**Kick-off: tracked solar panel cleaning robot**

Contractors who clean ground and roof arrays are asking for a radio-controlled tracked robot that washes panels faster than a crew with poles. They run the machines themselves and pay for every repair. Worn parts must therefore change on site with hand tools, and the battery without any. We plan 300 robots a year. It is a middle-priced product.

What it must do:

- Scrub, rinse and wipe a strip at least 0.9 m wide, and clean 1,000 m² an hour.
- Work on wet glass pitched up to 15°, cross 30 mm gaps between modules, and stop at the array's edge.
- Spread its weight; it must not stand on small patches of glass.
- Run 3 hours on a charge.
- Obey its handset at 100 m. A stop control on the robot must cut the drives even if the software hangs.

What it meets:

- A water hose with a G1/2 end, at up to 4 bar. Use no more than 8 litres a minute. The hose can pull with 50 N, and the robot must not drive over it when it turns.
- The contractor's safety rope, on an M8 eye bolt at the rear. The robot may slide into the taut rope with 1,400 N.
- Sun, rain and spray. Electrical equipment is to be IP65.

Two people lift it from the van to the array, so it may weigh 60 kg at most. In the van it gets a floor space 1.4 m wide and 1.5 m long, with everything fitted.

We have sheet-metal, machining, welding and coating shops in house. Our suppliers cast, mould, extrude, forge, print and cut rubber, and we buy drives, electronics and fittings from catalogues.

---

## What the slope and the hose ask

The mass budget is 48.3 kg, but my tally of the pieces comes to about 54 kg, still to be weighed. I load each of the two handles with 275 N, which is 56 kg in all, and use that mass throughout.

- Climbing 15°: 549 N × sin 15° = 142 N. The hose adds 50 N. I allow 85 N for brush, blade and rolling, of which the blade is 40 N. Total 277 N.
- Area: at 0.356 m/s and strips 1.0 m apart, 0.356 × 3,600 = 1,280 m²/h. That leaves 22% for turns.
- Set down on its brush, the robot puts up to 275 N on each end of the head.

## Layout on the glass

| Choice | Taken | Alternative | Why it loses |
|---|---|---|---|
| Running gear | Two belts 100 wide, 520 between end axles | Four wheels | 137 N on a patch of about 100 × 20 is 69 kPa; the belts average 5.3 kPa |
| Brush | One, 1,118 of bristles, ahead of the body | One as wide as the 700 body | 0.7 × 1,280 = 896 m²/h before turns |
| Brush motor | Behind the beam, with a chain | In line on the brush's end | Motor and gearhead add 155 outside the end plate: 1,360 wide, which leaves 20 a side in the 1,400 space |
| Hose | On a turning pole | Trailing from the rear | The tracks run over it in a pivot turn |
| Weather | Drained bay, sealed units | Sealed bay | Shafts, slots and a 380 × 680 hatch would all need tight seals |

## Tracks that turn on the spot

A 32-tooth T10 wheel has a pitch radius of 50.9 mm. Climbing takes 277 × 0.0509 / 2 = 7.1 N m a side. A pivot turn at friction 0.52 adds about 0.52 × 549 × 0.52 / 4 = 37 N m of scrub. Over the 516 mm between tracks that is 72 N, or 3.7 N m a side. The sum is 10.8 N m, against 11 rated and 15 peak from a 150 W motor with a 40:1 worm gearbox. Its spring brake holds the robot on the slope: 0.5 × 40 = 20 N m against 192 × 0.0509 / 2 = 4.9 N m.

Four rollers a side, 102 mm apart, carry the lower run between the wheels, so a 30 mm gap lies under one axis at most. A ridge in the belt runs in grooves and keeps it on line. The idler slides 5 mm back for tension and 24 mm forward, so that the ridge lifts over the wheels.

## A hose that follows

The pole's coupling circles 918 mm from the swivel. The robot's farthest corner lies about 790 mm from it. A 20 × 2 stainless tube sees 50 N × 0.90 m = 45 N m at its root; 45,000 / 464 mm³ = 97 MPa, under the 205 MPa yield of 304; weld fatigue is not worked out yet. The tilting moment of 46 N m goes into two bearings 44 mm apart, about 1,040 N each, then through a backing plate into the hatch, which two ribs stiffen.

An open hatch with a loose pole would be dangerous. Turning the latch therefore drives a bar into a ring on the spindle, and the latch opens only with the pole parked 30° left or right of astern.

## Brush, spray and blade

The brush drive gives 3.6 N m rated, or 48 N at the bristle tips, at 330 rpm. The head hangs on four M8 bolts in slots and stands on two screws, which lower it 5 mm for work and up to 12 mm as bristles wear. Self-aligning bearings accept a long beam that is not quite straight. One end floats by 1 mm.

Five nozzles of 1.2 L/min at 3 bar pass 5 × 1.2 × √(4/3) = 6.9 L/min at 4 bar. A silicone blade 1,024 mm long trails at 36° and moves 10 mm up or down on two knobs.

## Pieces and how they are made at 300 a year

| Family | Material | Process | What it asks of the shape |
|---|---|---|---|
| Tub, walls, covers, beam, hatch, hood | 5052 sheet, mostly 3 mm | Laser, fold or roll, weld, powder coat | Inner bend radius of one thickness or more; no tooling |
| End and drive plates, rails | 6061, 5 mm | Laser; the plates are also drilled and tapped | Flat, with all axes in one cut |
| Posts and blocks | 6061 bar | Saw, drill, tap | Plain rectangles |
| Track wheels | 6063 pulley bar | Extrude, saw, turn | Teeth and windows run through |
| Shafts, spindle, stand-offs | 303 | Turn, mill | Round steps |
| Bearing and swivel housings | 6061 | Turn, drill | Seats bored from the ends |
| Road rollers | Acetal | Turn | Room for growth on hot glass |
| Squeegee bar, clamp strip | 304, 2 mm | Laser, fold | One bend at most |
| Blade | Silicone, 5 mm | Cut from sheet | Flat |

Motors, gearboxes, belts, bearings, chain, brush sleeve, battery, control box, sensors, latch and fittings are bought.

## Power, leads and stopping

The battery holds 25.2 V × 25.6 Ah = 645 Wh. At a 200 W average that is 3.2 h. Drivers, contactor and controller sit in an IP66 box. The aerial stands on the hatch, outside the metal body. The stop button is in series with the contactor coil and the brakes, so it needs no software.

Leads to the head end in two unlike plugs on the front wall. The hatch's leads hang in loops near the hinge.

Four sensors look down outboard of the tracks, 60 mm behind the idler axle and 140 mm ahead of the drive axle. Crossed squarely, a 30 mm gap passes in 84 ms, so the controller must wait at least that long before it calls an edge.

## Building it and opening it again

Weld and coat the body. Mount rollers, drives, belts, rails and covers, then the electrics. Build the hatch with its swivel and hinge it on. Build the head aside and bolt it to the front; the blade comes last.

For service, two wing nuts free the battery strap. The front posts are screwed from behind, so a belt comes off with the head in place.

## Check against the brief

The handles stand 75 mm ahead of the body's middle, over the estimated centre of mass. At the middle they would leave 549 N × 0.075 m = 41 N m, so the robot would hang brush-down and could slip from the carriers' hands. A trial lift has to confirm the balance point; the head stays on for every carry.

| Target | Verdict |
|---|---|
| Strip 0.9 m | Met: 1,118 brushed, 1,024 wiped, 880 + 2 × 94 × tan 55° = 1,148 sprayed |
| 1,000 m²/h | Not shown yet: 1,280 before turns; turns and overlap beyond 24 mm must fit in 13 minutes an hour, to be timed |
| 15° wet | Drive torque met: 7.1 of 11 N m straight up; turns take 10.8 N m before the brush is dragged sideways, to be worked out against the 15 N m peak. Grip to be tested. It needs over 277 / 530 = 0.52 of friction, as brush and blade carry some weight |
| 30 mm gaps | Met for the tracks, with at least 102 between axes; whether the blade catches in a gap is to be tested |
| Edge stop | To be worked out, then tested: in reverse, the gap delay leaves 60 − 30 = 30 mm for braking |
| Spread weight | Not shown: 5.3 kPa on average, but 5.3 × (1 + 6 × 80 / 520) = 10 kPa at the front; peaks under the rollers to be tested, and module makers asked for their limits |
| 3 h | Not shown: 3.2 h at a guessed 200 W average, but steady climbing draws more, 99 W at the belts and up to 124 W at the brush before losses. Work out a full cycle, then test; above 215 W the battery must grow |
| Handset at 100 m | To be tested |
| Stop without software | Met: the button itself breaks the supply of coil and brakes |
| G1/2, 4 bar, 8 L/min | Met: 6.9 L/min, fittings for 10 bar; swivel to be pressure-tested |
| Hose clear of tracks | Coupling met, by about 130 mm; slack hose to be tested |
| Rope, 1,400 N | To be tested; the anchor block is pulled against the wall, not off it; wall and welds need a sum first, also for a slanting pull |
| IP65 | Drives, box, sensors and switches are rated; the battery is only called sealed, so a jet test is due; the bay's heat in the sun has yet to be calculated |
| 60 kg | Met on the tally of 54 kg; to be weighed |
| 1.4 × 1.5 m | Met: 1,252 × about 1,320 with the pole parked |
| Site repair | Met for belts, brush and blade with hand tools, and for the battery without; pressed bearings change with their wheel or roller, or with the whole swivel and pole |
| Middle price | Not costed |

Trade-offs I accept, but for the first, which stays open:

- The robot holds by friction alone, so the rope matters on wet glass. With too little grip, the belt's cushion must change.
- The right-hand head bolts have under 60 mm of room beside the motor cover and need an angled key.
- The blade is 47 mm shorter than the bristles at each end, so strips must overlap.

design.py (build123d, millimetres) builds the pieces and their assembly, and ends with product, the parts list, where each made piece names the folder of its shop programs. Its other words: bodies: what moves as one, the first standing still; joins: how the copies of a body hold; joints: a tree, each at 0 in the pose drawn; stops: copies that meet at the end of a range; loops: pins that close a linkage; couples: gears, screws, belts and cables; rolls: how it runs on the floor; cables: drawn only; order: each copy with the way it comes from, and how far; show: about six seconds of the product at work; along: threaded on before the wire is fixed; yearly: how many are made in a year; spec: the ratings, loads, sizes and flows of such a product; drives: what moves each axis. Part 1 of 4:

FILE: design.py
"""Tracked solar panel cleaning robot. x to the right, y forward to the brush, z up, the glass at z = 0."""
import math
from functools import cache

from build123d import *


# ---- Chassis
HALF_W, HALF_L = 350, 345
WALL_Z0, WALL_Z1 = 49, 134
SHEET = 3  # every bend has an inner radius of one thickness
WALL_FLANGE = 33
BAY_Y = HALF_L - WALL_FLANGE
DECK_Z = WALL_Z1 + SHEET
COVER_X, COVER_Y = 193, 343
DECK_SCREW_X, DECK_SCREW_Y = (222, 305), 325
ROPE_HOLE, ROPE_Z = 9, 90  # takes the M8 eye bolt (DIN 580) of a taut safety rope; the eye is shimmed to lie flat, over the squeegee
ANCHOR, ANCHOR_TAP = (20, 30, 70), 13  # the block behind that hole
TUB_X, TUB_Z0, TUB_FLANGE_X, TUB_LIP_Z, TUB_RAMP = 180, 21, 205, 52, 45
FLOOR_Z = TUB_Z0 + SHEET
BAR_W, BAR_D, BAR_H = 14, 30, 78  # corner posts and beam blocks
POST_X = HALF_W - SHEET - BAR_W / 2
POST_SCREW_Z, POST_SIDE_HOLE, POST_TAP = (55, 119), 22, 9
FRONT_SCREW_Z, FRONT_TAP = (79, 93), 12  # the front posts are screwed from behind, so that a belt comes off with the head on
HEAD_BLOCK_D, HEAD_BOLT_Y, HEAD_BOLT_Z = 24, 360, (68, 104)
RIM_X, RIM_Y, RIM_R, RIM_T, RIM_H = 185, 320, 20, 2, 28
HANDLE_X, HANDLE_Y, HANDLE_SPAN, HANDLE_H, HANDLE_ROD, HANDLE_PIVOT, HANDLE_LEAN = 335, 75, 128, 34, 8, 11, 20  # over the centre of mass
CLEAR = {3: 3.4, 4: 4.5, 5: 5.5, 6: 6.6, 8: 9}  # clearance holes
PITCH = {3: 0.5, 4: 0.7, 5: 0.8, 6: 1, 8: 1.25, 10: 1.5}
TAP_DRILL = {3: 2.5, 4: 3.3, 5: 4.2, 6: 5, 8: 6.8}
CLINCH = {4: (5.4, 7.9, 2), 5: (6.4, 8.7, 2), 6: (8.7, 11, 4)}  # hole, body, height

# ---- Tracks: T10 belts, 1360 long
BELT_PITCH, WHEEL_TEETH, BELT_TEETH, BELT_W = 10, 32, 136, 100
PITCH_R = WHEEL_TEETH * BELT_PITCH / 2 / math.pi
WHEEL_R, BELT_TOOTH_H = PITCH_R - 1, 2.5
AXLE_Z, DRIVE_Y, TRACK_X = 65, 255, 258
WHEELBASE = (BELT_TEETH - WHEEL_TEETH) * BELT_PITCH / 2
IDLER_Y = DRIVE_Y - WHEELBASE
TENSION, SLACKEN = 5, 24  # the idler goes back to tension the belt, and forward until the ridge lifts over both wheels
SLOT_COVER = (16, 40, 24, 2)  # behind the axle, ahead of it, height, thickness
TRACK_IN, TRACK_OUT = TRACK_X - BELT_W / 2, TRACK_X + BELT_W / 2
GUIDE_W, GUIDE_H, GUIDE_GROOVE = 10, 6, 11
GUIDE_FLOOR = 2 * (WHEEL_R - GUIDE_H - 0.5)
CUSHION_HOLE, CUSHION_HOLES, CUSHION_R = 7, 88, 58.5
WHEEL_CORE, WHEEL_WINDOW, WHEEL_WINDOW_R, WHEEL_WINDOWS = 15, 20, 30.5, 6
WHEEL_BORE, WHEEL_POCKET, WHEEL_POCKET_D, IDLER_BORE = 17, 25, 35, 29
KEY_W, KEY_L, KEY_DEPTH, KEY_TOP = 5, 25, 3, 2.3  # DIN 6885
ROLLER_D, ROLLER_L, ROLLER_BORE, ROLLER_GROOVE, ROLLER_EDGE = 64, 96, 21, 4.5, 1.5
ROLLER_MID, ROLLER_PITCH = DRIVE_Y - WHEELBASE / 2, 102
ROLLER_Y = [ROLLER_MID + (k - 1.5) * ROLLER_PITCH for k in range(4)]
ROLLER_Z = AXLE_Z - WHEEL_R + BELT_TOOTH_H + ROLLER_D / 2
ROLLER_IN, ROLLER_OUT = TRACK_X - ROLLER_L / 2, TRACK_X + ROLLER_L / 2
ROLLER_CLIP = ROLLER_OUT + 0.5  # end play, into which the acetal roller grows on hot glass
STANDOFF_L, STANDOFF_AF, STANDOFF_STUD, STANDOFF_TAP, STANDOFF_RELIEF = 30, 14, 14, 14, (4.4, 2)
RAIL_T, RAIL_W, TIE_Z = 5, 20, 97
SKIRT_X = HALF_W - SHEET
RAIL_X = SKIRT_X - STANDOFF_L - RAIL_T
JACK_X = (187, POST_X)  # the jack screws are drawn up only to the belt's tension, about 300 N each; the axle nuts then lock
UNIT_BOLTS, UNIT_BASE, SHAFT_HOLE = 53, 6.5, 22  # KFL002 flanged bearing
GEARBOX_W, GEARBOX_HUB, GEARBOX_BORE, GEARBOX_SPIGOT, GEARBOX_PCD, GEARBOX_TAP, WORM_Z = 58, 63, 14, 55, 65, 11, 30  # NMRV 030
GEARBOX_BODY = (80, 40, 57)  # length, and its reach below and above the output
GEARBOX_X = TUB_X - SHEET - GEARBOX_W / 2
MOTOR_D, MOTOR_L, TRACK_MOTOR_FACE, BRAKE_L, TRACK_LEAD, BRUSH_LEAD = 57, 95, 55, 33, 40, 80  # the leads are measured from the flange
BEARINGS = {"6000": (10, 26, 8), "6003": (17, 35, 10), "6004": (20, 42, 12), "2202": (15, 35, 14)}
IDLER_SEAT, ROLLER_SEAT = (34.98, BEARINGS["6003"][2]), (25.85, BEARINGS["6000"][2])  # press fits (N7 in the idler) that last to 60 C: diameter, depth
CIRCLIPS = {10: (9.6, 1, 1.8, 3.3), 15: (14.3, 1, 2.2, 3.6), 17: (16.2, 1, 2.3, 3.8), 20: (19, 1.2, 2.6, 4)}  # DIN 471: groove, thickness, back, lug
BORE_CLIPS = {35: (37, 1.5, 3.4, 5.4), 42: (44.5, 1.75, 4.1, 5.9)}  # DIN 472
# Shafts are lists of (diameter, where the step ends), measured from the robot's middle plane
HUB_X = GEARBOX_X - GEARBOX_HUB / 2
DRIVE_SHAFT_X = HUB_X + 0.5  # short of the hollow shaft's face, which the end washer clamps
DRIVE_SHAFT = [(13.98, HUB_X + GEARBOX_HUB), (22, TRACK_IN + WHEEL_POCKET), (16.98, TRACK_OUT - 18), (14.98, HALF_W + 2)]
IDLER_AXLE_X = TUB_X - 19
IDLER_AXLE = [(10, TUB_X), (22, TRACK_IN), (17, SKIRT_X), (10, SKIRT_X + 19)]
ROLLER_AXLE = [(14, ROLLER_IN), (10, RAIL_X)]
SHAFT_TAP, AXLE_TAP = 10, 9  # how far the end screws enter
CENTRE_DEPTH = 2.5  # 60 degree centre holes
RELIEF, RELIEF_W = {10: 7.8, 20: 17.7}, 3  # DIN 76 thread reliefs
IDLER_RELIEFS = (TUB_X - RELIEF_W, SKIRT_X)

# ---- Hatch and what it carries
HATCH_W, HATCH_L, HATCH_R, HATCH_Z, HATCH_T, SKIRT_T, SKIRT_H = 380, 680, 45, 169, 3, 2, 31
UNDER_HATCH = HATCH_Z - HATCH_T
GASKET_W, GASKET_T, GASKET_LAP = 10, 6, 2  # soft closed-cell foam, squeezed to 4
HINGE_X, HINGE_Y, HINGE_Z, HINGE_W, HINGE_HOLES, HATCH_OPEN = 100, HALF_L + 5, 148, 44, 28, 100
HINGE_WALL_Z, HINGE_SKIRT_Z = 117, 157
HINGE_BAR = (260, 10, 18)  # stiffens the hatch behind both hinges
HATCH_RIB_X, HATCH_RIB_Y, HATCH_RIB_H = 62, (-245, 255), 22  # they carry the pole's tilting moment
STAY_X, STAY_FOOT, STAY_TOP, STAY_L, STAY_STROKE, STAY_TUBE, STAY_SHOULDER = 100, (278, 88), (65, 152), 365, 150, 180, 8  # gas spring
STAY_W, STAY_BASE, STAY_FACE = 40, 34, STAY_X - STAY_SHOULDER / 2
STAY_SCREWS = [(STAY_FACE - 22, STAY_FOOT[0] + y) for y in (-11, 11)]
LATCH_Y, LATCH_PIVOT_X, LATCH_L, LATCH_W, LATCH_BODY, LATCH_STUD_X = -279, 19, 92, 30, (64, 24), 39
LEVER_Z, LEVER_L = 8, 60
AERIAL_AT, STOP_AT, SWITCH_AT = (-139, 272), (83, 284), (143, 284)  # the stop button lies open; the flap guards the main switch
SWITCH_HOLE, AERIAL_HOLE = 22.2, 6.5
SWIVEL_Y, FLANGE_D, FLANGE_T, FLANGE_PCD = 100, 104, 6, 82
FLANGE_GASKET_T, SWIVEL_Z = 1, HATCH_Z + 0.8  # the gasket is squeezed by a fifth
HOUSING_D, HOUSING_TOP, HOUSING_AF, FLAT_Z, PORT_Z = 50, 37, 44, 8, 23  # heights from the flange's underside
BARREL_D, HOUSING_LOW, SWIVEL_SEAT, LOCK_RING_L = 60, -68, -7, 32  # the lock ring keeps the bearings 44 apart
SWIVEL_CLIP = SWIVEL_SEAT - 2 * BEARINGS["6004"][2] - LOCK_RING_L
PORT_D, PORT_PITCH, PORT_DRILL = 16.66, 1.337, 15.5  # G3/8
INLET_D, INLET_PITCH = 20.96, 1.814  # G1/2
HEAD_D, HEAD_Z0, HEAD_Z1, HEAD_BORE, HEAD_THREAD, HEAD_RECESS = 35, 52, 105, 18.5, 20, (26, 4)  # M20 x 1.5
HEAD_SEAL, STEM_AF, STEM_FLAT_Z = 20.9, 24, 40  # the bore for the O-ring in the thread's relief, and the stem's spanner flats
# Two O-rings, as (land, z): the lower one is smaller, so that it passes the ports uncut
SEALS, SEAL_PLAY, SEAL_CORD, SEAL_GROOVE, SEAL_STEP_Z = [(24, 8.5), (26, 33.5)], 0.5, 2, (1.45, 2.65), 14
# What seeps past the lower one is stopped by a lip seal, and runs out over the hatch through two holes in the flange
LIP_SEAL, WEEP_ROOM, WEEP_D, WEEP_TURNS = (24, 35, 7), (32, 0.5, 5), 4, (45, 135)
SPINDLE = [(20.01, SWIVEL_SEAT), (SEALS[0][0], PORT_Z), (SEALS[1][0], HEAD_Z0), (HEAD_THREAD, HEAD_Z0 + 13)]
SPINDLE_BORE, SPINDLE_PORT, SPINDLE_SUMP, WAIST = 10, 7, 5, (22, 12)  # the waist is stronger than the pole
POLE_D, POLE_WALL, POLE_Z, POLE_ROOT, POLE_END, POLE_TURN, POLE_RISE = 20, 2, 77, 10, 896, -120, 4
BACKING_W, BACKING_T = 110, 4
# Undoing the latch drives a bar into a ring on the spindle: the hatch opens only with the pole locked, 30 degrees left or right of astern
CAM_T, LOCK_CRANK, LOCK_SHOULDER = 3, (14, 20), 4  # the crank as radius and angle
LOCK_BAR_L, LOCK_BAR_W, LOCK_BAR_T, LOCK_TIP, LOCK_GUIDE = 352, 10, 3, (5.5, 24), 7
LOCK_RING, LOCK_HOLE, LOCK_PARKS = (20.05, 26, 40), 7.5, (0, 60)  # bore, necks and outside; the parks are turns of the swivel
LOCK_Z = WALL_Z1 - SHEET - CAM_T - LOCK_SHOULDER / 2
DOG_SCREW_L, DOG, DOG_SEAT = 12, (3.9, 3), (4, 4)  # the ring's ISO 4028 set screw, its point, and the point's seat in the spindle

# ---- Brush head
BEAM_X, BEAM_Y, BEAM_Z0, BEAM_Z1, BEAM_FLANGE = 592, 375, 47, 139, 37
BEAM_MID = BEAM_Y + SHEET + BAR_D / 2
PLATE_T, PLATE_BOLT_Z, NOSE_R = 5, (67, 119), 35
PLATE_X = BEAM_X + PLATE_T
LUG_T, LUG_Y, CLOSE_HOLE = 4, 347, 8.3  # the M8 bolts fit closely, and the head's weight takes up their play
SHIM_T = 1  # chosen from 0.5 to 1.5 to fill the gap between block and lug
LUG_X = SKIRT_X + SHIM_T
HEAD_RAISE, HEAD_LOWER = 3, 12  # the bristles just touch the glass as drawn; for work the head is set 5 to 12 lower
HEIGHT_X, HEIGHT_SCREW_L = 322, 50  # with its bolts slack the head stands on two screws, which set it by 1 mm a turn
REST_Z, HEIGHT_BLOCK_Z, HEIGHT_BLOCK_H = 79, 104, 16
HOOD_BOLT_X, HOOD_SCREW_X, HOOD_SCREW_Y, HOOD_SLOT, SPARE_HOLE_X = (-547, -484), (443, 528), 391, 12, (-541, -459)
HOOD_SPACER = (6, 10, BEAM_Z1 - BEAM_Z0 - 2 * SHEET)
HOOD_X, HOOD_R, HOOD_T, HOOD_CENTRE, HOOD_ARC = 588, 105, 1.5, (510, 99), (28, 172)  # degrees from astern
RIB_R, RIB_T = 77, 3
PIPE_W, PIPE_WALL, PIPE_FLOOR, PIPE_AT, NOZZLE_X = 18, 3, 6, (596, 126), [220 * k for k in range(-2, 3)]
NOZZLE_D, NOZZLE_PITCH, NOZZLE_DRILL = 9.73, 0.907, 8.8  # G1/8
FLUSH_X = (-570, 570)  # plugs for flushing the pipe's ends
RISER_D, RISER_TOP, RISER_SPIGOT, RISER_BORE, RISER_SLOT = 21, 209, 10.9, 8.5, (23, 134, 166)
RISER_Z = PIPE_AT[1] + PIPE_W / 2
ELBOW_H, ELBOW_REACH, ELBOW_TURN, HOSE_D = 27, 30, -40, 16
CHAIN_PITCH, SPROCKET_TEETH, CHAIN_LINKS, CHAIN_X = 9.525, 15, 54, 613  # 06B-1
SPROCKET_R = CHAIN_PITCH / 2 / math.sin(math.pi / SPROCKET_TEETH)
CHAIN_SPAN = (CHAIN_LINKS - SPROCKET_TEETH) * CHAIN_PITCH / 2
BRUSH_D, MOTOR_Y, MOTOR_Z = 150, 333, 92
BRUSH_Z = BRUSH_D / 2
CHAIN_TILT = math.degrees(math.asin((BRUSH_Z - MOTOR_Z) / CHAIN_SPAN))
BRUSH_Y = MOTOR_Y + CHAIN_SPAN * math.cos(math.radians(CHAIN_TILT))
MOTOR_TURN, BRUSH_TURN = CHAIN_TILT + 90, CHAIN_TILT + 90 - 180 / SPROCKET_TEETH
BRISTLE_X, TUBE_X, TUBE_D, TUBE_WALL, SLEEVE_D, CROSS_BOLT_X, CROSS_HOLE = 560, 578, 32, 3, 42, 568, 6.1
SLEEVE_PLAY = 3  # the PP core grows and shrinks along its tube
CUP_D, CUP_FLANGE, CUP_PCD, CUP_BORE = 44, 66, 55, 29
CUP_X0, CUP_SEAT, CUP_X1 = BEAM_X - 9, BEAM_X - 6, BEAM_X + 13
CUP_CLIP = CUP_SEAT + BEARINGS["2202"][2]
STUB_X, STUB_D = 535, 25.65
FLOAT = 1
IDLE_STUB = [(STUB_D, TUBE_X), (20, CUP_SEAT - FLOAT), (14.98, 608)]  # floats in its bearing
DRIVE_STUB = [(STUB_D, TUBE_X), (20, CUP_SEAT), (14.98, 636)]
SPROCKET_KEY_X, SPROCKET_KEY_L = CHAIN_X + 9, 20
GEARHEAD_D, GEARHEAD_L, GEARHEAD_BOSS, GEARHEAD_PCD = 60, 60, 32, 52
# A roller in a slot lifts the chain's lower run, and so takes up 9 mm of wear
TENSIONER_AT, TENSIONER_LIFT, TENSION_ROLLER, TENSION_SPACER = (425, 50.3), 30, (8.2, 12, 24.5), (5.3, 8, 25)
CASE_T, CASE_POST_L = 1.5, 40
CASE_X = PLATE_X + CASE_POST_L + CASE_T
CASE_OUTLINE = [(287, 48), (560, 36), (560, 112), (425, 141), (287, 136)]
CASE_POSTS = [(370, 94), (475, 86)]
MOTOR_COVER_X, MOTOR_COVER_Y, MOTOR_COVER_TAB, MOTOR_COVER_R, MOTOR_COVER_SCREW_Z = 420, 287, 19, 12, (63, 108)
MOTOR_LEAD_X = BEAM_X - GEARHEAD_L - BRUSH_LEAD

# ---- Squeegee
SQUEEGEE_X, SQUEEGEE_T, KNOB_X, KNOB_Z, KNOB_D = 512, 2, 265, 93, 32
SQUEEGEE_Y = -HALF_L - 1.6 - STANDOFF_L
BAR_TOP, BAR_KNEE, BAR_LEG, TRAIL = 85, 72, 44, 36
EAR_W, EAR_TOP, EAR_R, SQUEEGEE_SET = 52, 118, 12, 10
BLADE_T, BLADE_START, STRIP_W, BLADE_SCREW_S = 5, 12, 30, 28
BLADE_SPACER = (5.3, 8, 4)  # bore, outside, length: the blade is squeezed by a fifth
BLADE_END = BAR_KNEE / math.cos(math.radians(TRAIL))
BLADE_SCREW_X = [184 * (k - 2.5) for k in range(6)]

# ---- Battery and electrics
BATTERY, BATTERY_Y, TRAY_T, STUD_X, BATTERY_POST_L = (240, 140, 82), -207, 2, 127, 85
STRAP_W, STRAP_T, PAD_X, PAD_L, PAD_T = 30, 4, 95, 40, 4
STRAP_AHEAD = 8.5  # of its posts, so that it uncovers the battery when it is swung aside
STRAP_Z = FLOOR_Z + TRAY_T + BATTERY_POST_L
BOX, BOX_Y, BOX_WALL, GLAND_Z = (220, 188, 68), -16, 3, FLOOR_Z + 46
BOX_SCREWS = [(x, y) for x in (-118, 118) for y in (-60, 60)]  # in its outside flanges
MOUNT_SCREWS = [(x, y) for x in (-97, 97) for y in (-55, 55)]  # in blind bosses
VENT_Y = 20
LID_SCREWS = [(x, y) for x in (-101, 101) for y in (-85, 85)]
MOUNT, MOUNT_Z = (208, 176), FLOOR_Z + BOX_WALL + 5
MOUNT_TOP = MOUNT_Z + SHEET
DRIVER_X, DRIVER_Y, DRIVER_HOLES = (-60, 0, 60), 42, 78
CONTACTOR_AT, FUSE_AT, RETURN_AT, RECEIVER_AT, FOOT_HOLES = (52, -32), (81, -32), (96, 23), (54, -75), 46
BOARD, BOARD_T, BOARD_AT, BOARD_POST = (120, 76), 1.6, (-29, -45), 10
BOARD_HOLES = [(x, y) for x in (-56, 56) for y in (-34, 34)]
# Its keyed sockets, about the board's middle
BOARD_SOCKETS = {"J1": (42, -30), "J2": (31, 30), "J3": (-32, 30), "J4": (0, 30), "J5": (15.5, 30), "J6": (-44, -30),
                 "J7": (-30, -30), "J8": (-45, 30), "J9": (44, 30), "J10": (51, 4), "J11": (-16, -30), "J12": (-16, 30)}
# Glands as (thread, cable, x, y, way), about the box's middle
GLANDS = [(d, cable, x, BOX[1] / 2, (0, 1, 0)) for d, cable, x in ((16, 8, -80), (12, 5, -46), (12, 5, -16), (12, 5, 14), (16, 8, 46), (16, 8, 80))]
GLANDS += [(12, 5, -BOX[0] / 2, -20, (-1, 0, 0)), (12, 5, BOX[0] / 2, 20, (1, 0, 0)), (16, 10, BOX[0] / 2, -32, (1, 0, 0))]
CLIP_Y, CLIP_Z, HATCH_CLIPS = (-110, -230), 92, ((0, STOP_AT[1]), (-95, AERIAL_AT[1]))
MOTOR_CLIP_X, SENSOR_CLIP_X, SENSOR_CLIP_Z = (170, 365), (-200, 150, 230), 115  # their nuts clear the motor's lead at every height of the head
P_CLIP_WALL, P_CLIP_REACH = 2.3, 8.5  # from the cable's skin to the clip's seat, and to its stud
# The edge sensors stand outboard of the tracks, behind and ahead of them, 44 mm or more above the glass
SENSOR_D, SENSOR_X, SENSOR_REACH, SENSOR_Z, SENSOR_TOP, SENSOR_TAB, SENSOR_WINDOW = 12, 321, 17, (64, 68), 32, (20, 26), 18
REAR_SENSOR_Y, FRONT_SENSOR_Y, TUB_GLAND_Z = SHEET - HALF_L + SENSOR_REACH, BEAM_Y + SHEET + SENSOR_REACH, 117
SOCKET_X, SOCKET_Z, SOCKET_HOLE, PLUG_WINDOW, PLUG_ARM, GLAND_HOLE, GLAND_BEND = 50, 92, 20.2, (56, 45), (25, 45), 16.2, 20

X, Y, Z = (1, 0, 0), (0, 1, 0), (0, 0, 1)
LEFT, AFT, DOWN = (-1, 0, 0), (0, -1, 0), (0, 0, -1)
SIDES = (-1, 1)
HINGE_SCREWS = [s * HINGE_X + k * HINGE_HOLES / 2 for s in SIDES for k in SIDES]
FROM_BASE = (Align.CENTER, Align.CENTER, Align.MIN)


# ---- Sketches and features that many pieces use
def along(way, x=0, y=0, z=0, turn=0):
    """A place whose z axis points the given way."""
    return Location(Plane((x, y, z), Y if abs(way[0]) == 1 else X, way)) * Rot(0, 0, turn)


def polar(r, degrees):
    return r * math.cos(math.radians(degrees)), r * math.sin(math.radians(degrees))


def block(x0, x1, y0, y1, z0, z1, mode=Mode.ADD):
    with Locations(((x0 + x1) / 2, (y0 + y1) / 2, (z0 + z1) / 2)):
        Box(abs(x1 - x0), abs(y1 - y0), abs(z1 - z0), mode=mode)


def boss(d, length, *places, mode=Mode.ADD):
    """Cylinders that start at the places (points or locations) and run along their z."""
    with Locations(*places):
        Cylinder(d / 2, length, align=FROM_BASE, mode=mode)


def holes(d, depth, *places):
    boss(d, depth, *places, mode=Mode.SUBTRACT)


def hexagon(across, z=0):
    with BuildSketch(Plane.XY.offset(z)) as sketch:
        RegularPolygon(across / 2, 6, major_radius=False)
    return sketch.sketch


def slot(span, width, place):
    with BuildSketch(Plane(place)) as sketch:
        SlotCenterToCenter(span, width)
    return sketch.sketch


def idler_slot(way, x):
    return slot(TENSION + SLACKEN, 10.5, along(way, x, IDLER_Y + (SLACKEN - TENSION) / 2, AXLE_Z))


def half_section(points):
    """(radius, z) points, to be revolved about z."""
    with BuildSketch(Plane.XZ) as sketch:
        Polygon(*points, align=None)
    return sketch.sketch


def ring(inner, outer, z0, z1, edge=0):
    """The half section of a ring, its edges broken."""
    a, b, e = inner / 2, outer / 2, edge
    if not edge:
        return half_section([(a, z0), (b, z0), (b, z1), (a, z1)])
    return half_section([(a + e, z0), (b - e, z0), (b, z0 + e), (b, z1 - e), (b - e, z1), (a + e, z1), (a, z1 - e), (a, z0 + e)])


def shaft_outline(start, steps, edge=0.5):
    """(radius, z) along a stepped shaft, from its start. Ends and fitting steps have a lead-in chamfer."""
    points, z0 = [], 0
    for k, (d, end) in enumerate(steps):
        r, z1 = d / 2, end - start
        before, after = (steps[j][0] if 0 <= j < len(steps) else 0 for j in (k - 1, k + 1))
        points += [(r - edge, z0), (r, z0 + edge)] if before < d else [(r, z0)]
        points += [(r, z1 - edge), (r - edge, z1)] if after < d else [(r, z1)]
        z0 = z1
    return points


def shaft_section(start, steps):
    return half_section([(0, 0), *shaft_outline(start, steps), (0, steps[-1][1] - start)])


def clip_groove(d, z):
    """The DIN 471 groove whose near flank lies at z."""
    return ring(CIRCLIPS[d][0], d + 2, z, z + CIRCLIPS[d][1] + 0.1)


def centre_hole(z):
    revolve(half_section([(0, z), (0, z - CENTRE_DEPTH), (CENTRE_DEPTH * math.tan(math.radians(30)), z)]), Axis.Z, mode=Mode.SUBTRACT)


def blind_hole(d, depth, thread=0, thread_depth=0):
    """A drilled hole with its point, running along +z; its thread is plain."""
    mouth = [(thread / 2, 0), (thread / 2, thread_depth), (d / 2, thread_depth)] if thread else [(d / 2, 0)]
    with BuildPart() as hole:
        revolve(half_section([(0, 0), *mouth, (d / 2, depth), (0, depth + 0.3 * d)]), Axis.Z)
    return hole.part


def tapped_depths(m, screw_depth):
    """Thread and drill depth for a screw that enters so far."""
    thread = math.ceil(screw_depth + 2 * PITCH[m])
    return thread, math.ceil(thread + 3 * PITCH[m])


def tapped(m, screw_depth, *places):
    thread, drill = tapped_depths(m, screw_depth)
    cutter = blind_hole(TAP_DRILL[m], drill, m, thread)
    with Locations(*places):
        add(cutter, mode=Mode.SUBTRACT)


def keyway(d, z, length):
    """The seat of a parallel key on a shaft's +x side."""
    extrude(slot(length - KEY_W, KEY_W, along(X, d / 2 - KEY_DEPTH, 0, z, 90)), KEY_DEPTH + 1, mode=Mode.SUBTRACT)


def folded(points, t, plane, radii=None):
    """The section of a bent sheet, from the corners of its middle line; radii are inside."""
    points = [Vector(*p) for p in points]
    ways = [(b - a).normalized() for a, b in zip(points, points[1:])]
    sides = []
    for h in (t / 2, -t / 2):
        left = [Vector(-w.Y, w.X) for w in ways]
        here, edges = points[0] + left[0] * h, []
        for k, corner in enumerate(points[1:-1]):
            r = (radii[k] if radii else t) + t / 2
            reach = r * math.tan(math.radians(ways[k].get_angle(ways[k + 1])) / 2)
            hand = math.copysign(1, ways[k].cross(ways[k + 1]).Z)
            centre = corner - ways[k] * reach + left[k] * hand * r
            a, mid, b = (centre + n * (h - hand * r) for n in (left[k], (left[k] + left[k + 1]).normalized(), left[k + 1]))
            edges += [Edge.make_line(here, a), Edge.make_three_point_arc(a, mid, b)]
            here = b
        sides.append(edges + [Edge.make_line(here, points[-1] + left[-1] * h)])
    ends = [Edge.make_line(sides[0][k] @ -k, sides[1][k] @ -k) for k in (0, -1)]
    with BuildSketch(plane) as sketch:
        add(Face(Wire(sides[0] + sides[1] + ends)))
    return sketch.sketch


def inset(outline, by):
    """A counter-clockwise convex outline, moved inward."""
    points = [Vector(*p) for p in outline]
    normals = [Vector(0, 0, 1).cross(b - a).normalized() for a, b in zip(points, points[1:] + points[:1])]
    return [tuple(p + (m + n) * (by / (1 + m.dot(n))))[:2] for p, m, n in zip(points, normals[-1:] + normals, normals)]


def tray(outline, t, walls, plane):
    """A sheet on the plane with walls folded up from its edges. walls: for each edge, the rest of its middle line (inward, up), or None."""
    base = inset(outline, 2 * t)
    with BuildSketch(plane) as floor:
        Polygon(*base, align=None)
    extrude(floor.sketch, t, dir=plane.z_dir)
    for k, wall in enumerate(walls):
        if not wall:
            continue
        a, b = (plane.from_local_coords(p) for p in (base[k], base[(k + 1) % len(base)]))
        way = (b - a).normalized()
        inward = plane.z_dir.cross(way)
        edge = Plane(a + way * t / 2 - inward * 2 * t, inward, way)
        extrude(folded([(3 * t, t / 2), (t / 2, t / 2), *wall], t, edge), (b - a).length - t, dir=way)
        # The wall is wider above its bend, so that the corners close
        top = wall[0][1] - (2 * t if len(wall) > 1 else 0)
        before, after = (inset(outline, t)[j % len(base)] for j in (k, k + 1))
        with BuildSketch(Plane(plane.from_local_coords(before) + way * 0.2, way, -inward)) as wing:
            with Locations((0, 2.5 * t)):
                Rectangle(math.dist(before, after) - 0.4, top - 2.5 * t, align=Align.MIN)
        extrude(wing.sketch, t, dir=-inward)


def rounded_band(w, l, r, t):
    with BuildSketch() as band:
        RectangleRounded(w, l, r)
        RectangleRounded(w - 2 * t, l - 2 * t, r - t, mode=Mode.SUBTRACT)
    return band.sketch


# ---- Chassis. Sheet pieces keep the robot's heights.
def end_wall(post_screws):
    """The angle that both end walls share; its outer face is y = 0."""
    mid, top = SHEET / 2, WALL_Z1 - SHEET / 2
    extrude(folded([(mid, WALL_Z0), (mid, top), (WALL_FLANGE, top)], SHEET, Plane.YZ), HALF_W, both=True)
    holes(CLINCH[5][0], SHEET, *[(s * x, HALF_L - DECK_SCREW_Y, WALL_Z1 - SHEET) for s in SIDES for x in DECK_SCREW_X])
    holes(CLEAR[5], SHEET, *[along(Y, s * POST_X, 0, z) for s in SIDES for z in post_screws])


@cache
def make_rear_wall():
    with BuildPart() as wall:
        end_wall(POST_SCREW_Z)
        holes(CLEAR[5], SHEET, *[along(Y, s * x, 0, AXLE_Z) for s in SIDES for x in JACK_X])
        holes(CLINCH[6][0], SHEET, *[along(Y, s * KNOB_X, 0, KNOB_Z) for s in SIDES])
        holes(ROPE_HOLE, SHEET, along(Y, 0, 0, ROPE_Z))
    return wall.part


@cache
def make_front_wall():
    with BuildPart() as wall:
        end_wall(FRONT_SCREW_Z)
        holes(SOCKET_HOLE, SHEET, along(Y, -SOCKET_X, 0, SOCKET_Z))
        holes(GLAND_HOLE, SHEET, along(Y, SOCKET_X, 0, SOCKET_Z))
        holes(CLINCH[5][0], SHEET, *[along(Y, x, 0, HINGE_WALL_Z) for x in HINGE_SCREWS])
    return wall.part


GEARBOX_HOLES = [polar(GEARBOX_PCD / 2, 45 + 90 * k) for k in range(4)]


@cache
def make_tub():
    """The floor of the bay rises to both end walls."""
    side, low, top, end = TUB_X - SHEET / 2, TUB_Z0 + SHEET / 2, WALL_Z1 - SHEET / 2, HALF_L - SHEET
    floor_x, inner, relief_z = TUB_X - 2 * SHEET - 2, TUB_X - SHEET, FLOOR_Z + SHEET + 2
    slope, under = Vector(polar(1, TUB_RAMP)), Vector(polar(SHEET / 2, TUB_RAMP - 90))
    lip = Vector(end - under.X, TUB_LIP_Z)
    knee, wing = (lip - slope * ((TUB_LIP_Z - z) / slope.Y) for z in (low, relief_z - under.Y))
    relief_y = math.floor(knee.X) - 5
    with BuildPart() as tub:
        extrude(folded([(-TUB_FLANGE_X, top), (-side, top), (-side, low), (side, low), (side, top), (TUB_FLANGE_X, top)], SHEET, Plane.XZ), end, both=True)
        for s in SIDES:
            # The sides close up under the walls' flanges
            block(-HALF_W, HALF_W, s * (BAY_Y - 0.3), s * HALF_L, WALL_Z1 - 2 * SHEET - 1.5, WALL_Z1, Mode.SUBTRACT)
            for e in SIDES:
                block(e * inner, e * TUB_X, s * (BAY_Y + SHEET), s * (end - SHEET), WALL_Z1 - 3 * SHEET, WALL_Z1 - SHEET - 0.3)
            # They follow the ramps, down to the corner reliefs, which drain the bay
            trim = [Vector(relief_y, 0), Vector(relief_y, relief_z), wing + under, lip + under, Vector(end, 0)]
            with BuildSketch(Plane.YZ):
                Polygon(*[(s * p.X, p.Y) for p in trim[::s]], align=None)
            extrude(amount=HALF_W, both=True, mode=Mode.SUBTRACT)
            for line, half in (((Vector(relief_y - 1, low), knee, lip), floor_x), ((wing, lip), inner - 0.2)):
                extrude(folded([(s * p.X, p.Y) for p in line], SHEET, Plane.YZ), half, both=True)
        for s in SIDES:
            way = (s, 0, 0)
            holes(GEARBOX_SPIGOT + 0.3, SHEET, along(way, s * inner, DRIVE_Y, AXLE_Z))
            holes(CLEAR[6], SHEET, *[along(way, s * inner, DRIVE_Y + y, AXLE_Z + z) for y, z in GEARBOX_HOLES])
            holes(CLEAR[6], SHEET, *[along(way, s * inner, y, ROLLER_Z) for y in ROLLER_Y])
            extrude(idler_slot(way, s * inner), SHEET, mode=Mode.SUBTRACT)
            holes(12.2, SHEET, along(way, s * inner, REAR_SENSOR_Y, TUB_GLAND_Z))  # M12 gland
        holes(6, SHEET, *[(s * STUD_X, BATTERY_Y, TUB_Z0) for s in SIDES])
        holes(CLINCH[5][0], SHEET, *[(x, BOX_Y + y, TUB_Z0) for x, y in BOX_SCREWS])
        holes(CLEAR[5], SHEET, *[(x, y, TUB_Z0) for x, y in STAY_SCREWS])
    return tub.part


@cache
def make_rope_anchor():
    """Leads the rope's pull into the rear wall's flange and the tub's ramp."""
    w, depth, h = ANCHOR
    with BuildPart() as anchor:
        block(-w / 2, w / 2, 0, depth, -h / 2, h / 2)
        tapped(8, ANCHOR_TAP, along(Y))
    return anchor.part


@cache
def make_sensor_tab():
    """The origin is the sensor's hole."""
    w, l = SENSOR_TAB
    with BuildPart() as tab:
        with BuildSketch():
            with Locations((0, l / 2 - SENSOR_REACH)):
                Rectangle(w, l)
            fillet(vertices().group_by(Axis.Y)[-1], 4)
        extrude(amount=SHEET)
        holes(SENSOR_D + 0.3, SHEET, (0, 0))
    return tab.part


@cache
def make_hatch_rim():
    with BuildPart() as rim:
        extrude(rounded_band(2 * RIM_X, 2 * RIM_Y, RIM_R, RIM_T), RIM_H)
    return rim.part


def track_cover(s):
    """Deck and skirt in one; the skirt is the outer track plate."""
    side, top, way = HALF_W - SHEET / 2, DECK_Z - SHEET / 2, (s, 0, 0)
    with BuildPart() as cover:
        extrude(folded([(s * COVER_X, top), (s * side, top), (s * side, WALL_Z0)], SHEET, Plane.XZ), COVER_Y, both=True)
        for e in SIDES:
            block(s * (HALF_W - 2 * SHEET - 1.5), s * HALF_W, e * (BAY_Y - 0.5), e * HALF_L, WALL_Z1 - 2 * SHEET, DECK_Z, Mode.SUBTRACT)
            block(s * SKIRT_X, s * HALF_W, e * (HALF_L - SHEET - 0.3), e * HALF_L, WALL_Z0, WALL_Z1, Mode.SUBTRACT)
        holes(CLEAR[5], SHEET, *[(s * x, e * DECK_SCREW_Y, WALL_Z1) for x in DECK_SCREW_X for e in SIDES])
        holes(CLEAR[5], SHEET, *[(s * HANDLE_X, HANDLE_Y + e * HANDLE_SPAN / 2, WALL_Z1) for e in SIDES])
        holes(CLEAR[5], SHEET, *[along(way, s * SKIRT_X, e * (HALF_L - SHEET - POST_SIDE_HOLE), z) for e in SIDES for z in POST_SCREW_Z])
        holes(SHAFT_HOLE, SHEET, along(way, s * SKIRT_X, DRIVE_Y, AXLE_Z))
        holes(CLEAR[6], SHEET, along(way, s * SKIRT_X, ROLLER_MID, TIE_Z), *[along(way, s * SKIRT_X, DRIVE_Y + e * UNIT_BOLTS / 2, AXLE_Z) for e in SIDES])
        extrude(idler_slot(way, s * SKIRT_X), SHEET, mode=Mode.SUBTRACT)
    return cover.part


@cache
def make_right_track_cover():
    return track_cover(1)


@cache
def make_left_track_cover():
    return track_cover(-1)


def post_bar():
    """Joins a skirt to an end wall, which lies on y = 0."""
    block(-BAR_W / 2, BAR_W / 2, 0, BAR_D, WALL_Z0, WALL_Z0 + BAR_H)
    holes(5, BAR_W, *[along(X, -BAR_W / 2, POST_SIDE_HOLE, z) for z in POST_SCREW_Z])


@cache
def make_corner_post():
    """At the rear wall."""
    with BuildPart() as post:
        post_bar()
        tapped(5, POST_TAP, *[along(Y, 0, 0, z) for z in POST_SCREW_Z])
        holes(CLEAR[5], BAR_D, along(Y, 0, 0, AXLE_Z))
    return post.part


@cache
def make_front_post():
    """Its screws pass the front wall into the head block."""
    with BuildPart() as post:
        post_bar()
        holes(CLEAR[5], BAR_D, *[along(Y, 0, 0, z) for z in FRONT_SCREW_Z])
    return post.part


@cache
def make_head_block():
    """Welded to the front wall."""
    with BuildPart() as head_block:
        block(-BAR_W / 2, BAR_W / 2, 0, HEAD_BLOCK_D, WALL_Z0, WALL_Z0 + BAR_H)
        tapped(5, FRONT_TAP, *[along(Y, 0, 0, z) for z in FRONT_SCREW_Z])
        holes(8, BAR_W, *[along(X, -BAR_W / 2, HEAD_BOLT_Y - HALF_L, z) for z in HEAD_BOLT_Z])
    return head_block.part


@cache
def make_head_rest():
    """Welded to the front wall."""
    with BuildPart() as rest:
        block(-BAR_W / 2, BAR_W / 2, 0, HEAD_BLOCK_D, -HEIGHT_BLOCK_H, 0)
    return rest.part


# ---- Running gear
def wheel_outline():
    """T10 pulley bar: the corners of its grooves."""
    flanks = [(-3.3, 0), (-2.3, 2.8), (2.3, 2.8), (3.3, 0)]
    return [polar(WHEEL_R - depth, (k + 0.5) * 360 / WHEEL_TEETH + math.degrees(u / PITCH_R)) for k in range(WHEEL_TEETH) for u, depth in flanks]


def toothed_blank():
    with BuildSketch() as section:
        Polygon(*wheel_outline(), align=None)
        with PolarLocations(WHEEL_WINDOW_R, WHEEL_WINDOWS, 180 / WHEEL_WINDOWS):
            Circle(WHEEL_WINDOW / 2, mode=Mode.SUBTRACT)
    extrude(section.sketch, BELT_W)
    revolve(ring(GUIDE_FLOOR, 2 * PITCH_R, (BELT_W - GUIDE_GROOVE) / 2, (BELT_W + GUIDE_GROOVE) / 2), Axis.Z, mode=Mode.SUBTRACT)


def seat_outline(seat, depth, bore):
    """(radius, depth) of a seat with its lead-in, and of the bore behind it."""
    return [(seat / 2 + 0.5, 0), (seat / 2, 0.5), (seat / 2, depth), (bore / 2 + 0.5, depth), (bore / 2, depth + 0.5)]


def seats_both_ends(seat, depth, bore, length):
    one = seat_outline(seat, depth, bore)
    revolve(half_section([(0, 0), *one, *[(r, length - z) for r, z in one[::-1]], (0, length)]), Axis.Z, mode=Mode.SUBTRACT)


@cache
def make_drive_wheel():
    with BuildPart() as wheel:
        toothed_blank()
        seats_both_ends(WHEEL_POCKET_D, WHEEL_POCKET, WHEEL_BORE, BELT_W)
        block(0, WHEEL_BORE / 2 + KEY_TOP, -KEY_W / 2, KEY_W / 2, 0, BELT_W, Mode.SUBTRACT)
    return wheel.part


@cache
def make_idler_wheel():
    with BuildPart() as wheel:
        toothed_blank()
        seats_both_ends(*IDLER_SEAT, IDLER_BORE, BELT_W)  # for 6003 bearings
    return wheel.part


@cache
def make_road_roller():
    with BuildPart() as roller:
        revolve(half_section([(0, 0), *shaft_outline(0, [(ROLLER_D, ROLLER_L)], ROLLER_EDGE), (0, ROLLER_L)]), Axis.Z)
        revolve(ring(ROLLER_D - 2 * ROLLER_GROOVE, ROLLER_D + 2, (ROLLER_L - GUIDE_GROOVE) / 2, (ROLLER_L + GUIDE_GROOVE) / 2), Axis.Z, mode=Mode.SUBTRACT)
        seats_both_ends(*ROLLER_SEAT, ROLLER_BORE, ROLLER_L)  # seats for 6000 bearings
    return roller.part


@cache
def make_drive_shaft():
    with BuildPart() as shaft:
        revolve(shaft_section(DRIVE_SHAFT_X, DRIVE_SHAFT), Axis.Z)
        revolve(clip_groove(17, TRACK_OUT - WHEEL_POCKET - DRIVE_SHAFT_X), Axis.Z, mode=Mode.SUBTRACT)
        keyway(GEARBOX_BORE, GEARBOX_X - DRIVE_SHAFT_X, KEY_L)
        keyway(17, TRACK_X - DRIVE_SHAFT_X, KEY_L)
        tapped(6, SHAFT_TAP, Location())
        centre_hole(DRIVE_SHAFT[-1][1] - DRIVE_SHAFT_X)
    return shaft.part


@cache
def make_idler_axle():
    with BuildPart() as axle:
        revolve(shaft_section(IDLER_AXLE_X, IDLER_AXLE), Axis.Z)  # M10 at both ends
        revolve(clip_groove(17, TRACK_OUT - IDLER_AXLE_X), Axis.Z, mode=Mode.SUBTRACT)
        for z in IDLER_RELIEFS:
            revolve(ring(RELIEF[10], 12, z - IDLER_AXLE_X, z + RELIEF_W - IDLER_AXLE_X), Axis.Z, mode=Mode.SUBTRACT)
        holes(5, 30, *[along(X, -15, 0, x - IDLER_AXLE_X) for x in JACK_X])  # M5 for the jack screws
        centre_hole(IDLER_AXLE[-1][1] - IDLER_AXLE_X)
    return axle.part


@cache
def make_slot_cover():
    """The idler's inner washer."""
    behind, ahead, height, t = SLOT_COVER
    with BuildPart() as cover:
        with BuildSketch():
            with Locations(((ahead - behind) / 2, 0)):
                RectangleRounded(behind + ahead, height, 6)
        extrude(amount=t)
        holes(10.5, t, (0, 0))
    return cover.part


@cache
def make_roller_axle():
    with BuildPart() as axle:
        revolve(shaft_section(TUB_X, ROLLER_AXLE), Axis.Z)
        revolve(clip_groove(10, ROLLER_CLIP - TUB_X), Axis.Z, mode=Mode.SUBTRACT)
        tapped(6, AXLE_TAP, Location())
        tapped(6, AXLE_TAP, along(DOWN, 0, 0, RAIL_X - TUB_X))
    return axle.part


@cache
def make_roller_rail():
    """Ties the outer ends of the four axles. The origin is midway between them."""
    rise = TIE_Z - ROLLER_Z
    with BuildPart() as rail:
        with BuildSketch():
            SlotCenterToCenter(3 * ROLLER_PITCH, RAIL_W)
            Polygon((-45, 0), (45, 0), (9, rise + 10), (-9, rise + 10), align=None)
            fillet(vertices().group_by(Axis.Y)[-1], 8)
        extrude(amount=RAIL_T)
        holes(CLEAR[6], RAIL_T, *[(y - ROLLER_MID, 0) for y in ROLLER_Y])
        holes(CLEAR[6], RAIL_T, (0, rise))
    return rail.part


@cache
def make_standoff():
    with BuildPart() as standoff:
        extrude(hexagon(STANDOFF_AF), STANDOFF_L)
        revolve(half_section([(0, 0), (3, 0), (3, 0.5 - STANDOFF_STUD), (2.5, -STANDOFF_STUD), (0, -STANDOFF_STUD)]), Axis.Z)  # M6
        revolve(ring(STANDOFF_RELIEF[0], 8, -STANDOFF_RELIEF[1], 0), Axis.Z, mode=Mode.SUBTRACT)
        tapped(6, STANDOFF_TAP, along(DOWN, 0, 0, STANDOFF_L))
    return standoff.part


# ---- Hatch and swivel
FLANGE_HOLES = [polar(FLANGE_PCD / 2, 90 * k) for k in range(4)]
LOCK_PIN = Vector(LATCH_PIVOT_X, LATCH_Y, LOCK_Z) + Vector(polar(*LOCK_CRANK))
LOCK_WAY = (Vector(0, SWIVEL_Y, LOCK_Z) - LOCK_PIN).normalized()
LOCK_TURN = math.degrees(math.atan2(LOCK_WAY.Y, LOCK_WAY.X))
LOCK_RING_Z = SWIVEL_CLIP + BEARINGS["6004"][2]
LOCK_HOLE_Z = LOCK_Z - SWIVEL_Z - LOCK_RING_Z


def radial(turn, r, z):
    """A place on the radius r that points to the z axis."""
    return Rot(0, 0, turn) * along(LEFT, r, 0, z)


@cache
def make_hatch_plate():
    with BuildPart() as plate:
        with BuildSketch():
            RectangleRounded(HATCH_W, HATCH_L, HATCH_R)
            with Locations((0, LATCH_Y)):
                RectangleRounded(LATCH_BODY[0] + 0.5, LATCH_BODY[1] + 0.5, 2, mode=Mode.SUBTRACT)
        extrude(amount=HATCH_T)
        holes(CLEAR[4], HATCH_T, *[(s * LATCH_STUD_X, LATCH_Y) for s in SIDES])
        holes(BARREL_D + 0.4, HATCH_T, (0, SWIVEL_Y))
        holes(CLEAR[5], HATCH_T, *[(x, SWIVEL_Y + y) for x, y in FLANGE_HOLES])
        holes(SWITCH_HOLE, HATCH_T, SWITCH_AT, STOP_AT)
        holes(AERIAL_HOLE, HATCH_T, AERIAL_AT)
    return plate.part


@cache
def make_hatch_skirt():
    with BuildPart() as skirt:
        extrude(rounded_band(HATCH_W, HATCH_L, HATCH_R, SKIRT_T), SKIRT_H)
        z = HINGE_SKIRT_Z - UNDER_HATCH + SKIRT_H
        holes(CLEAR[4], SKIRT_T, *[along(AFT, x, HATCH_L / 2, z) for x in HINGE_SCREWS])
    return skirt.part


@cache
def make_hinge_bar():
    """Lies in the corner of plate and skirt."""
    length, depth, height = HINGE_BAR
    top = UNDER_HATCH - HINGE_SKIRT_Z
    with BuildPart() as bar:
        block(-length / 2, length / 2, -depth, 0, top - height, top)
        holes(4, depth, *[along(AFT, x) for x in HINGE_SCREWS])
    return bar.part


@cache
def make_hatch_rib():
    """Stitch-welded under the hatch."""
    (rear, front), h = HATCH_RIB_Y, HATCH_RIB_H
    with BuildPart() as rib:
        with BuildSketch():
            Polygon((rear, 0), (rear, -6), (rear + 3 * h, -h), (front - h, -h), (front, -6), (front, 0), align=None)
        extrude(amount=SHEET)
    return rib.part


@cache
def make_hatch_gasket():
    with BuildPart() as gasket:
        extrude(rounded_band(2 * (RIM_X + GASKET_LAP), 2 * (RIM_Y + GASKET_LAP), RIM_R + GASKET_LAP, GASKET_W), GASKET_T)
    return gasket.part


@cache
def make_stay_bracket():
    """Stands on the floor of the bay."""
    mid, pin = SHEET / 2, STAY_FOOT[1] - FLOOR_Z
    with BuildPart() as bracket:
        extrude(folded([(-STAY_BASE, mid), (-mid, mid), (-mid, 12)], SHEET, Plane.XZ), STAY_W / 2, both=True)
        with BuildSketch(Plane.YZ):
            Polygon((-STAY_W / 2, 12), (STAY_W / 2, 12), (8, pin + 10), (-8, pin + 10), align=None)
            fillet(vertices().group_by(Axis.Y)[-1], 7)
        extrude(amount=-SHEET)
        holes(5.2, SHEET, along(LEFT, 0, 0, pin))
        holes(CLINCH[5][0], SHEET, *[(x - STAY_FACE, y - STAY_FOOT[0]) for x, y in STAY_SCREWS])
    return bracket.part


@cache
def make_stay_lug():
    """Hangs from the hatch."""
    rise = UNDER_HATCH - STAY_TOP[1]
    with BuildPart() as lug:
        with BuildSketch():
            Polygon((-7, -10), (7, -10), (STAY_W / 2, rise), (-STAY_W / 2, rise), align=None)
            fillet(vertices().group_by(Axis.Y)[0], 7)
        extrude(amount=SHEET)
        holes(5.2, SHEET, (0, 0))
    return lug.part


@cache
def make_swivel_backing_plate():
    with BuildPart() as plate:
        with BuildSketch():
            RectangleRounded(BACKING_W, BACKING_W, 15)
        extrude(amount=BACKING_T)
        holes(BARREL_D + 1, BACKING_T, (0, 0))
        holes(CLEAR[5], BACKING_T, *FLANGE_HOLES)
    return plate.part


@cache
def make_swivel_gasket():
    """Keeps rain from the housing's hole and its screws."""
    with BuildPart() as gasket:
        boss(FLANGE_D - 2, FLANGE_GASKET_T, (0, 0))
        holes(BARREL_D + 0.4, FLANGE_GASKET_T, (0, 0))
        holes(CLEAR[5], FLANGE_GASKET_T, *FLANGE_HOLES)
    return gasket.part

def housing_bore():
    """(radius, z) inside the swivel housing, upward: the bearings' half and the water's half."""
    seat, (low, high) = BEARINGS["6004"][1] / 2, ((land + SEAL_PLAY) / 2 for land, _ in SEALS)
    lip, room, floor, roof = LIP_SEAL[1] / 2, WEEP_ROOM[0] / 2, *WEEP_ROOM[1:]
    lower = [(seat + 0.5, HOUSING_LOW), (seat, HOUSING_LOW + 0.5), (seat, SWIVEL_SEAT), (lip + 0.4, SWIVEL_SEAT), (lip, SWIVEL_SEAT + 1), (lip, floor),
        (room, floor), (room, roof), (low, roof)]
    return lower, [(low, SEAL_STEP_Z - 3), (high, SEAL_STEP_Z), (high, HOUSING_TOP - 1.5), (high + 0.6, HOUSING_TOP)]


WEEP_HOLES = [radial(turn, FLANGE_D / 2, FLANGE_T / 2) for turn in WEEP_TURNS]
WEEP_L = (FLANGE_D - WEEP_ROOM[0]) / 2 + 1
LOCK_GUIDES = [radial(LOCK_TURN + turn, BARREL_D / 2, LOCK_Z - SWIVEL_Z) for turn in (180, 0)]  # for the lock bar, and for the set screw and its drill
DOG_HOLE = radial(LOCK_TURN, SPINDLE[0][0] / 2, LOCK_Z - SWIVEL_Z - HOUSING_LOW)


@cache
def make_swivel_housing():
    r, flange, barrel = HOUSING_D / 2, FLANGE_D / 2, BARREL_D / 2
    outside = [(r - 1, HOUSING_TOP), (r, HOUSING_TOP - 1), (r, FLANGE_T), (flange - 0.5, FLANGE_T), (flange, FLANGE_T - 0.5), (flange, 0), (barrel, 0),
        (barrel, HOUSING_LOW + 1), (barrel - 1, HOUSING_LOW)]
    with BuildPart() as housing:
        revolve(half_section(sum(housing_bore(), []) + outside), Axis.Z)
        revolve(ring(40, BORE_CLIPS[42][0], SWIVEL_CLIP - 1.85, SWIVEL_CLIP), Axis.Z, mode=Mode.SUBTRACT)
        for s in SIDES:
            block(-r, r, s * HOUSING_AF / 2, s * (r + 1), FLAT_Z, HOUSING_TOP, Mode.SUBTRACT)
        holes(PORT_D, HOUSING_D, along(Y, 0, -r, PORT_Z))  # G3/8 on both flats
        holes(CLEAR[5], FLANGE_T, *FLANGE_HOLES)
        holes(WEEP_D, WEEP_L, *WEEP_HOLES)
        holes(LOCK_GUIDE, barrel / 2, *LOCK_GUIDES)
    return housing.part


@cache
def make_swivel_spindle():
    """Hollow, with a waist that faces the ports; z = 0 at its lower end."""
    top, port = SPINDLE[-1][1] - HOUSING_LOW, PORT_Z - HOUSING_LOW
    with BuildPart() as spindle:
        revolve(shaft_section(HOUSING_LOW, SPINDLE), Axis.Z)
        revolve(clip_groove(20, SWIVEL_CLIP - 1.3 - HOUSING_LOW), Axis.Z, mode=Mode.SUBTRACT)
        revolve(ring(WAIST[0], 30, port - WAIST[1] / 2, port + WAIST[1] / 2), Axis.Z, mode=Mode.SUBTRACT)
        for land, z in SEALS:
            revolve(ring(land - 2 * SEAL_GROOVE[0], 30, z - HOUSING_LOW - SEAL_GROOVE[1] / 2, z - HOUSING_LOW + SEAL_GROOVE[1] / 2), Axis.Z, mode=Mode.SUBTRACT)
        revolve(ring(RELIEF[HEAD_THREAD], 22, HEAD_Z0 - HOUSING_LOW, HEAD_Z0 + RELIEF_W - HOUSING_LOW), Axis.Z, mode=Mode.SUBTRACT)
        with Locations(along(DOWN, 0, 0, top)):
            add(blind_hole(SPINDLE_BORE, top - port + SPINDLE_SUMP), mode=Mode.SUBTRACT)
        holes(SPINDLE_PORT, 30, along(Y, 0, -15, port))
        holes(*DOG_SEAT, DOG_HOLE)
        for s in SIDES:
            block(-15, 15, s * STEM_AF / 2, s * 15, STEM_FLAT_Z - HOUSING_LOW, top, Mode.SUBTRACT)
    return spindle.part


LOCK_HOLES = [radial(180 - park, LOCK_RING[2] / 2, LOCK_HOLE_Z) for park in LOCK_PARKS]
LOCK_SCREW = radial(0, LOCK_RING[2] / 2, LOCK_HOLE_Z)


def lock_ring_outline():
    _, neck, r = (d / 2 for d in LOCK_RING)
    return [(neck, LOCK_RING_L), (neck, LOCK_RING_L - 1), (r, LOCK_RING_L - 1), (r, 1), (neck, 1), (neck, 0)]


@cache
def make_lock_ring():
    """Spaces the bearings' inner rings. With the pole on and parked, the spindle is drilled through it for the set screw's point."""
    bore, _, outside = LOCK_RING
    with BuildPart() as lock_ring:
        revolve(half_section([(bore / 2, 0), (bore / 2, LOCK_RING_L), *lock_ring_outline()]), Axis.Z)
        holes(LOCK_HOLE, outside / 3, *LOCK_HOLES)
        holes(6, outside / 3, LOCK_SCREW)
    return lock_ring.part


@cache
def make_lock_bar():
    """Its eye is at the origin, and it runs along x."""
    half, (tip, tip_l) = LOCK_BAR_W / 2, LOCK_TIP
    edge = [(0, half), (LOCK_BAR_L - tip_l - half, half), (LOCK_BAR_L - tip_l, tip / 2), (LOCK_BAR_L - 2, tip / 2), (LOCK_BAR_L, tip / 2 - 1)]
    with BuildPart() as bar:
        with BuildSketch():
            Polygon(*[(x, -y) for x, y in edge], *edge[::-1], align=None)
            Circle(half + 2)
        extrude(amount=LOCK_BAR_T)
        holes(6.2, LOCK_BAR_T, (0, 0))
    return bar.part


POLE_AXIS = Pos(0, 0, POLE_Z - HEAD_Z0) * Rot(0, 90 - POLE_RISE, 0)
HEAD_TAP, PLUG_TAP = 15.5, 14


def head_mouth():
    return [(HEAD_SEAL / 2 + 0.4, 0), (HEAD_SEAL / 2, 0.7), (HEAD_SEAL / 2, RELIEF_W)]


@cache
def make_swivel_head():
    """Screws on like a hydraulic port: 10 mm of fine thread, a seated face and an O-ring. The pole is its handle."""
    h, r, thread, bore = HEAD_Z1 - HEAD_Z0, HEAD_D / 2, HEAD_THREAD / 2, HEAD_BORE / 2
    recess, floor = HEAD_RECESS[0] / 2, HEAD_Z1 - HEAD_Z0 - HEAD_RECESS[1]
    with BuildPart() as head:
        revolve(half_section([(r - 1, 0), (r, 1), (r, h - 1), (r - 1, h), (recess, h), (recess, floor), (thread, floor), (thread, floor - PLUG_TAP),
            (bore, floor - PLUG_TAP), (bore, HEAD_TAP), (thread, HEAD_TAP), (thread, RELIEF_W), *head_mouth()[::-1]]), Axis.Z)
        with Locations(POLE_AXIS * along(DOWN, 0, 0, HEAD_D)):
            add(blind_hole(POLE_D, HEAD_D), mode=Mode.SUBTRACT)
    return head.part


@cache
def make_pole():
    with BuildPart() as pole:
        revolve(ring(POLE_D - 2 * POLE_WALL, POLE_D, 0, POLE_END - POLE_ROOT), Axis.Z)
    return pole.part


# ---- Brush head
MOTOR_COVER_TAB_X = MOTOR_COVER_X - MOTOR_COVER_TAB + 8
MOTOR_COVER_SCREW_Y = MOTOR_COVER_Y + 9
SLOT_RISE = (HEAD_LOWER - HEAD_RAISE) / 2
# The studs of the cable clips, as (cable, x, z)
CLIP_STUDS = [(s, x, z + s * (d / 2 + P_CLIP_REACH)) for s, d, places, z in ((1, 8, MOTOR_CLIP_X, MOTOR_Z), (-1, 5, SENSOR_CLIP_X, SENSOR_CLIP_Z)) for x in places]


@cache
def make_brush_beam():
    """Its rear face is y = 0."""
    mid, low, top = SHEET / 2, BEAM_Z0 + SHEET / 2, BEAM_Z1 - SHEET / 2
    with BuildPart() as beam:
        extrude(folded([(BEAM_FLANGE, low), (mid, low), (mid, top), (BEAM_FLANGE, top)], SHEET, Plane.YZ), BEAM_X, both=True)
        holes(CLINCH[5][0], SHEET, *[(x, HOOD_SCREW_Y - BEAM_Y, BEAM_Z1 - SHEET) for x in HOOD_SCREW_X])
        holes(CLEAR[5], BEAM_Z1 - BEAM_Z0, *[(x, HOOD_SCREW_Y - BEAM_Y, BEAM_Z0) for x in HOOD_BOLT_X])
        holes(CLEAR[5], SHEET, *[along(Y, x, 0, MOTOR_Z) for x in SPARE_HOLE_X])
        holes(SENSOR_WINDOW, SHEET, *[(s * SENSOR_X, FRONT_SENSOR_Y - BEAM_Y, BEAM_Z0) for s in SIDES])
        with BuildSketch(Plane.XZ):  # the plugs stay clear at every height of the head
            with Locations(*[(s * SOCKET_X, SOCKET_Z + SLOT_RISE) for s in SIDES]):
                RectangleRounded(*PLUG_WINDOW, 10)
        extrude(amount=-SHEET, mode=Mode.SUBTRACT)
        holes(5, SHEET, *[along(Y, x, 0, z) for _, x, z in CLIP_STUDS])
        holes(GLAND_HOLE, SHEET, along(Y, MOTOR_LEAD_X, 0, MOTOR_Z))
        holes(CLINCH[4][0], SHEET, *[along(Y, MOTOR_COVER_TAB_X, 0, z) for z in MOTOR_COVER_SCREW_Z])
    return beam.part


@cache
def make_beam_block():
    with BuildPart() as beam_block:
        Box(BAR_W, BAR_D, BAR_H)
        holes(8, BAR_W, *[along(X, -BAR_W / 2, 0, z - sum(PLATE_BOLT_Z) / 2) for z in PLATE_BOLT_Z])
    return beam_block.part


@cache
def make_beam_lug():
    """Its slots set the bristles' pressure. x forward and y up, as on the end plates."""
    with BuildPart() as lug:
        with BuildSketch():
            Polygon((LUG_Y, WALL_Z0 + 4), (BEAM_Y, WALL_Z0 + 4), (BEAM_Y, WALL_Z1 - 1), (LUG_Y, WALL_Z1 - 1), align=None)
            fillet(vertices().group_by(Axis.X)[0], 4)
            with Locations(*[(HEAD_BOLT_Y, z + SLOT_RISE) for z in HEAD_BOLT_Z]):
                SlotCenterToCenter(HEAD_RAISE + HEAD_LOWER, CLOSE_HOLE, rotation=90, mode=Mode.SUBTRACT)
        extrude(amount=LUG_T)
    return lug.part


@cache
def make_head_shim():
    """x forward and y up."""
    with BuildPart() as shim:
        with BuildSketch():
            with Locations((HEAD_BOLT_Y - 2, sum(HEAD_BOLT_Z) / 2)):
                RectangleRounded(HEAD_BLOCK_D - 2, 64, 3)
        extrude(amount=SHIM_T)
        holes(CLEAR[8], SHIM_T, *[(HEAD_BOLT_Y, z) for z in HEAD_BOLT_Z])
    return shim.part


@cache
def make_height_block():
    """Welded to the beam, which lies on y = 0."""
    with BuildPart() as height_block:
        block(-BAR_W / 2, BAR_W / 2, -HEAD_BLOCK_D, 0, 0, HEIGHT_BLOCK_H)
        holes(6, HEIGHT_BLOCK_H, (0, HEAD_BOLT_Y - BEAM_Y))
    return height_block.part


@cache
def make_hood_spacer():
    """Keeps the beam's flanges apart under a through bolt."""
    bore, outside, length = HOOD_SPACER
    with BuildPart() as spacer:
        revolve(ring(bore, outside, 0, length), Axis.Z)
    return spacer.part


CUP_HOLES = [polar(CUP_PCD / 2, 120 * k) for k in range(3)]
GEARHEAD_HOLES = [polar(GEARHEAD_PCD / 2, 45 + 90 * k) for k in range(4)]


def brush_plate_holes():
    holes(CLOSE_HOLE, PLATE_T, *[(BEAM_MID, z) for z in PLATE_BOLT_Z])
    holes(CUP_D + 0.2, PLATE_T, (BRUSH_Y, BRUSH_Z))
    holes(4, PLATE_T, *[(BRUSH_Y + y, BRUSH_Z + z) for y, z in CUP_HOLES])
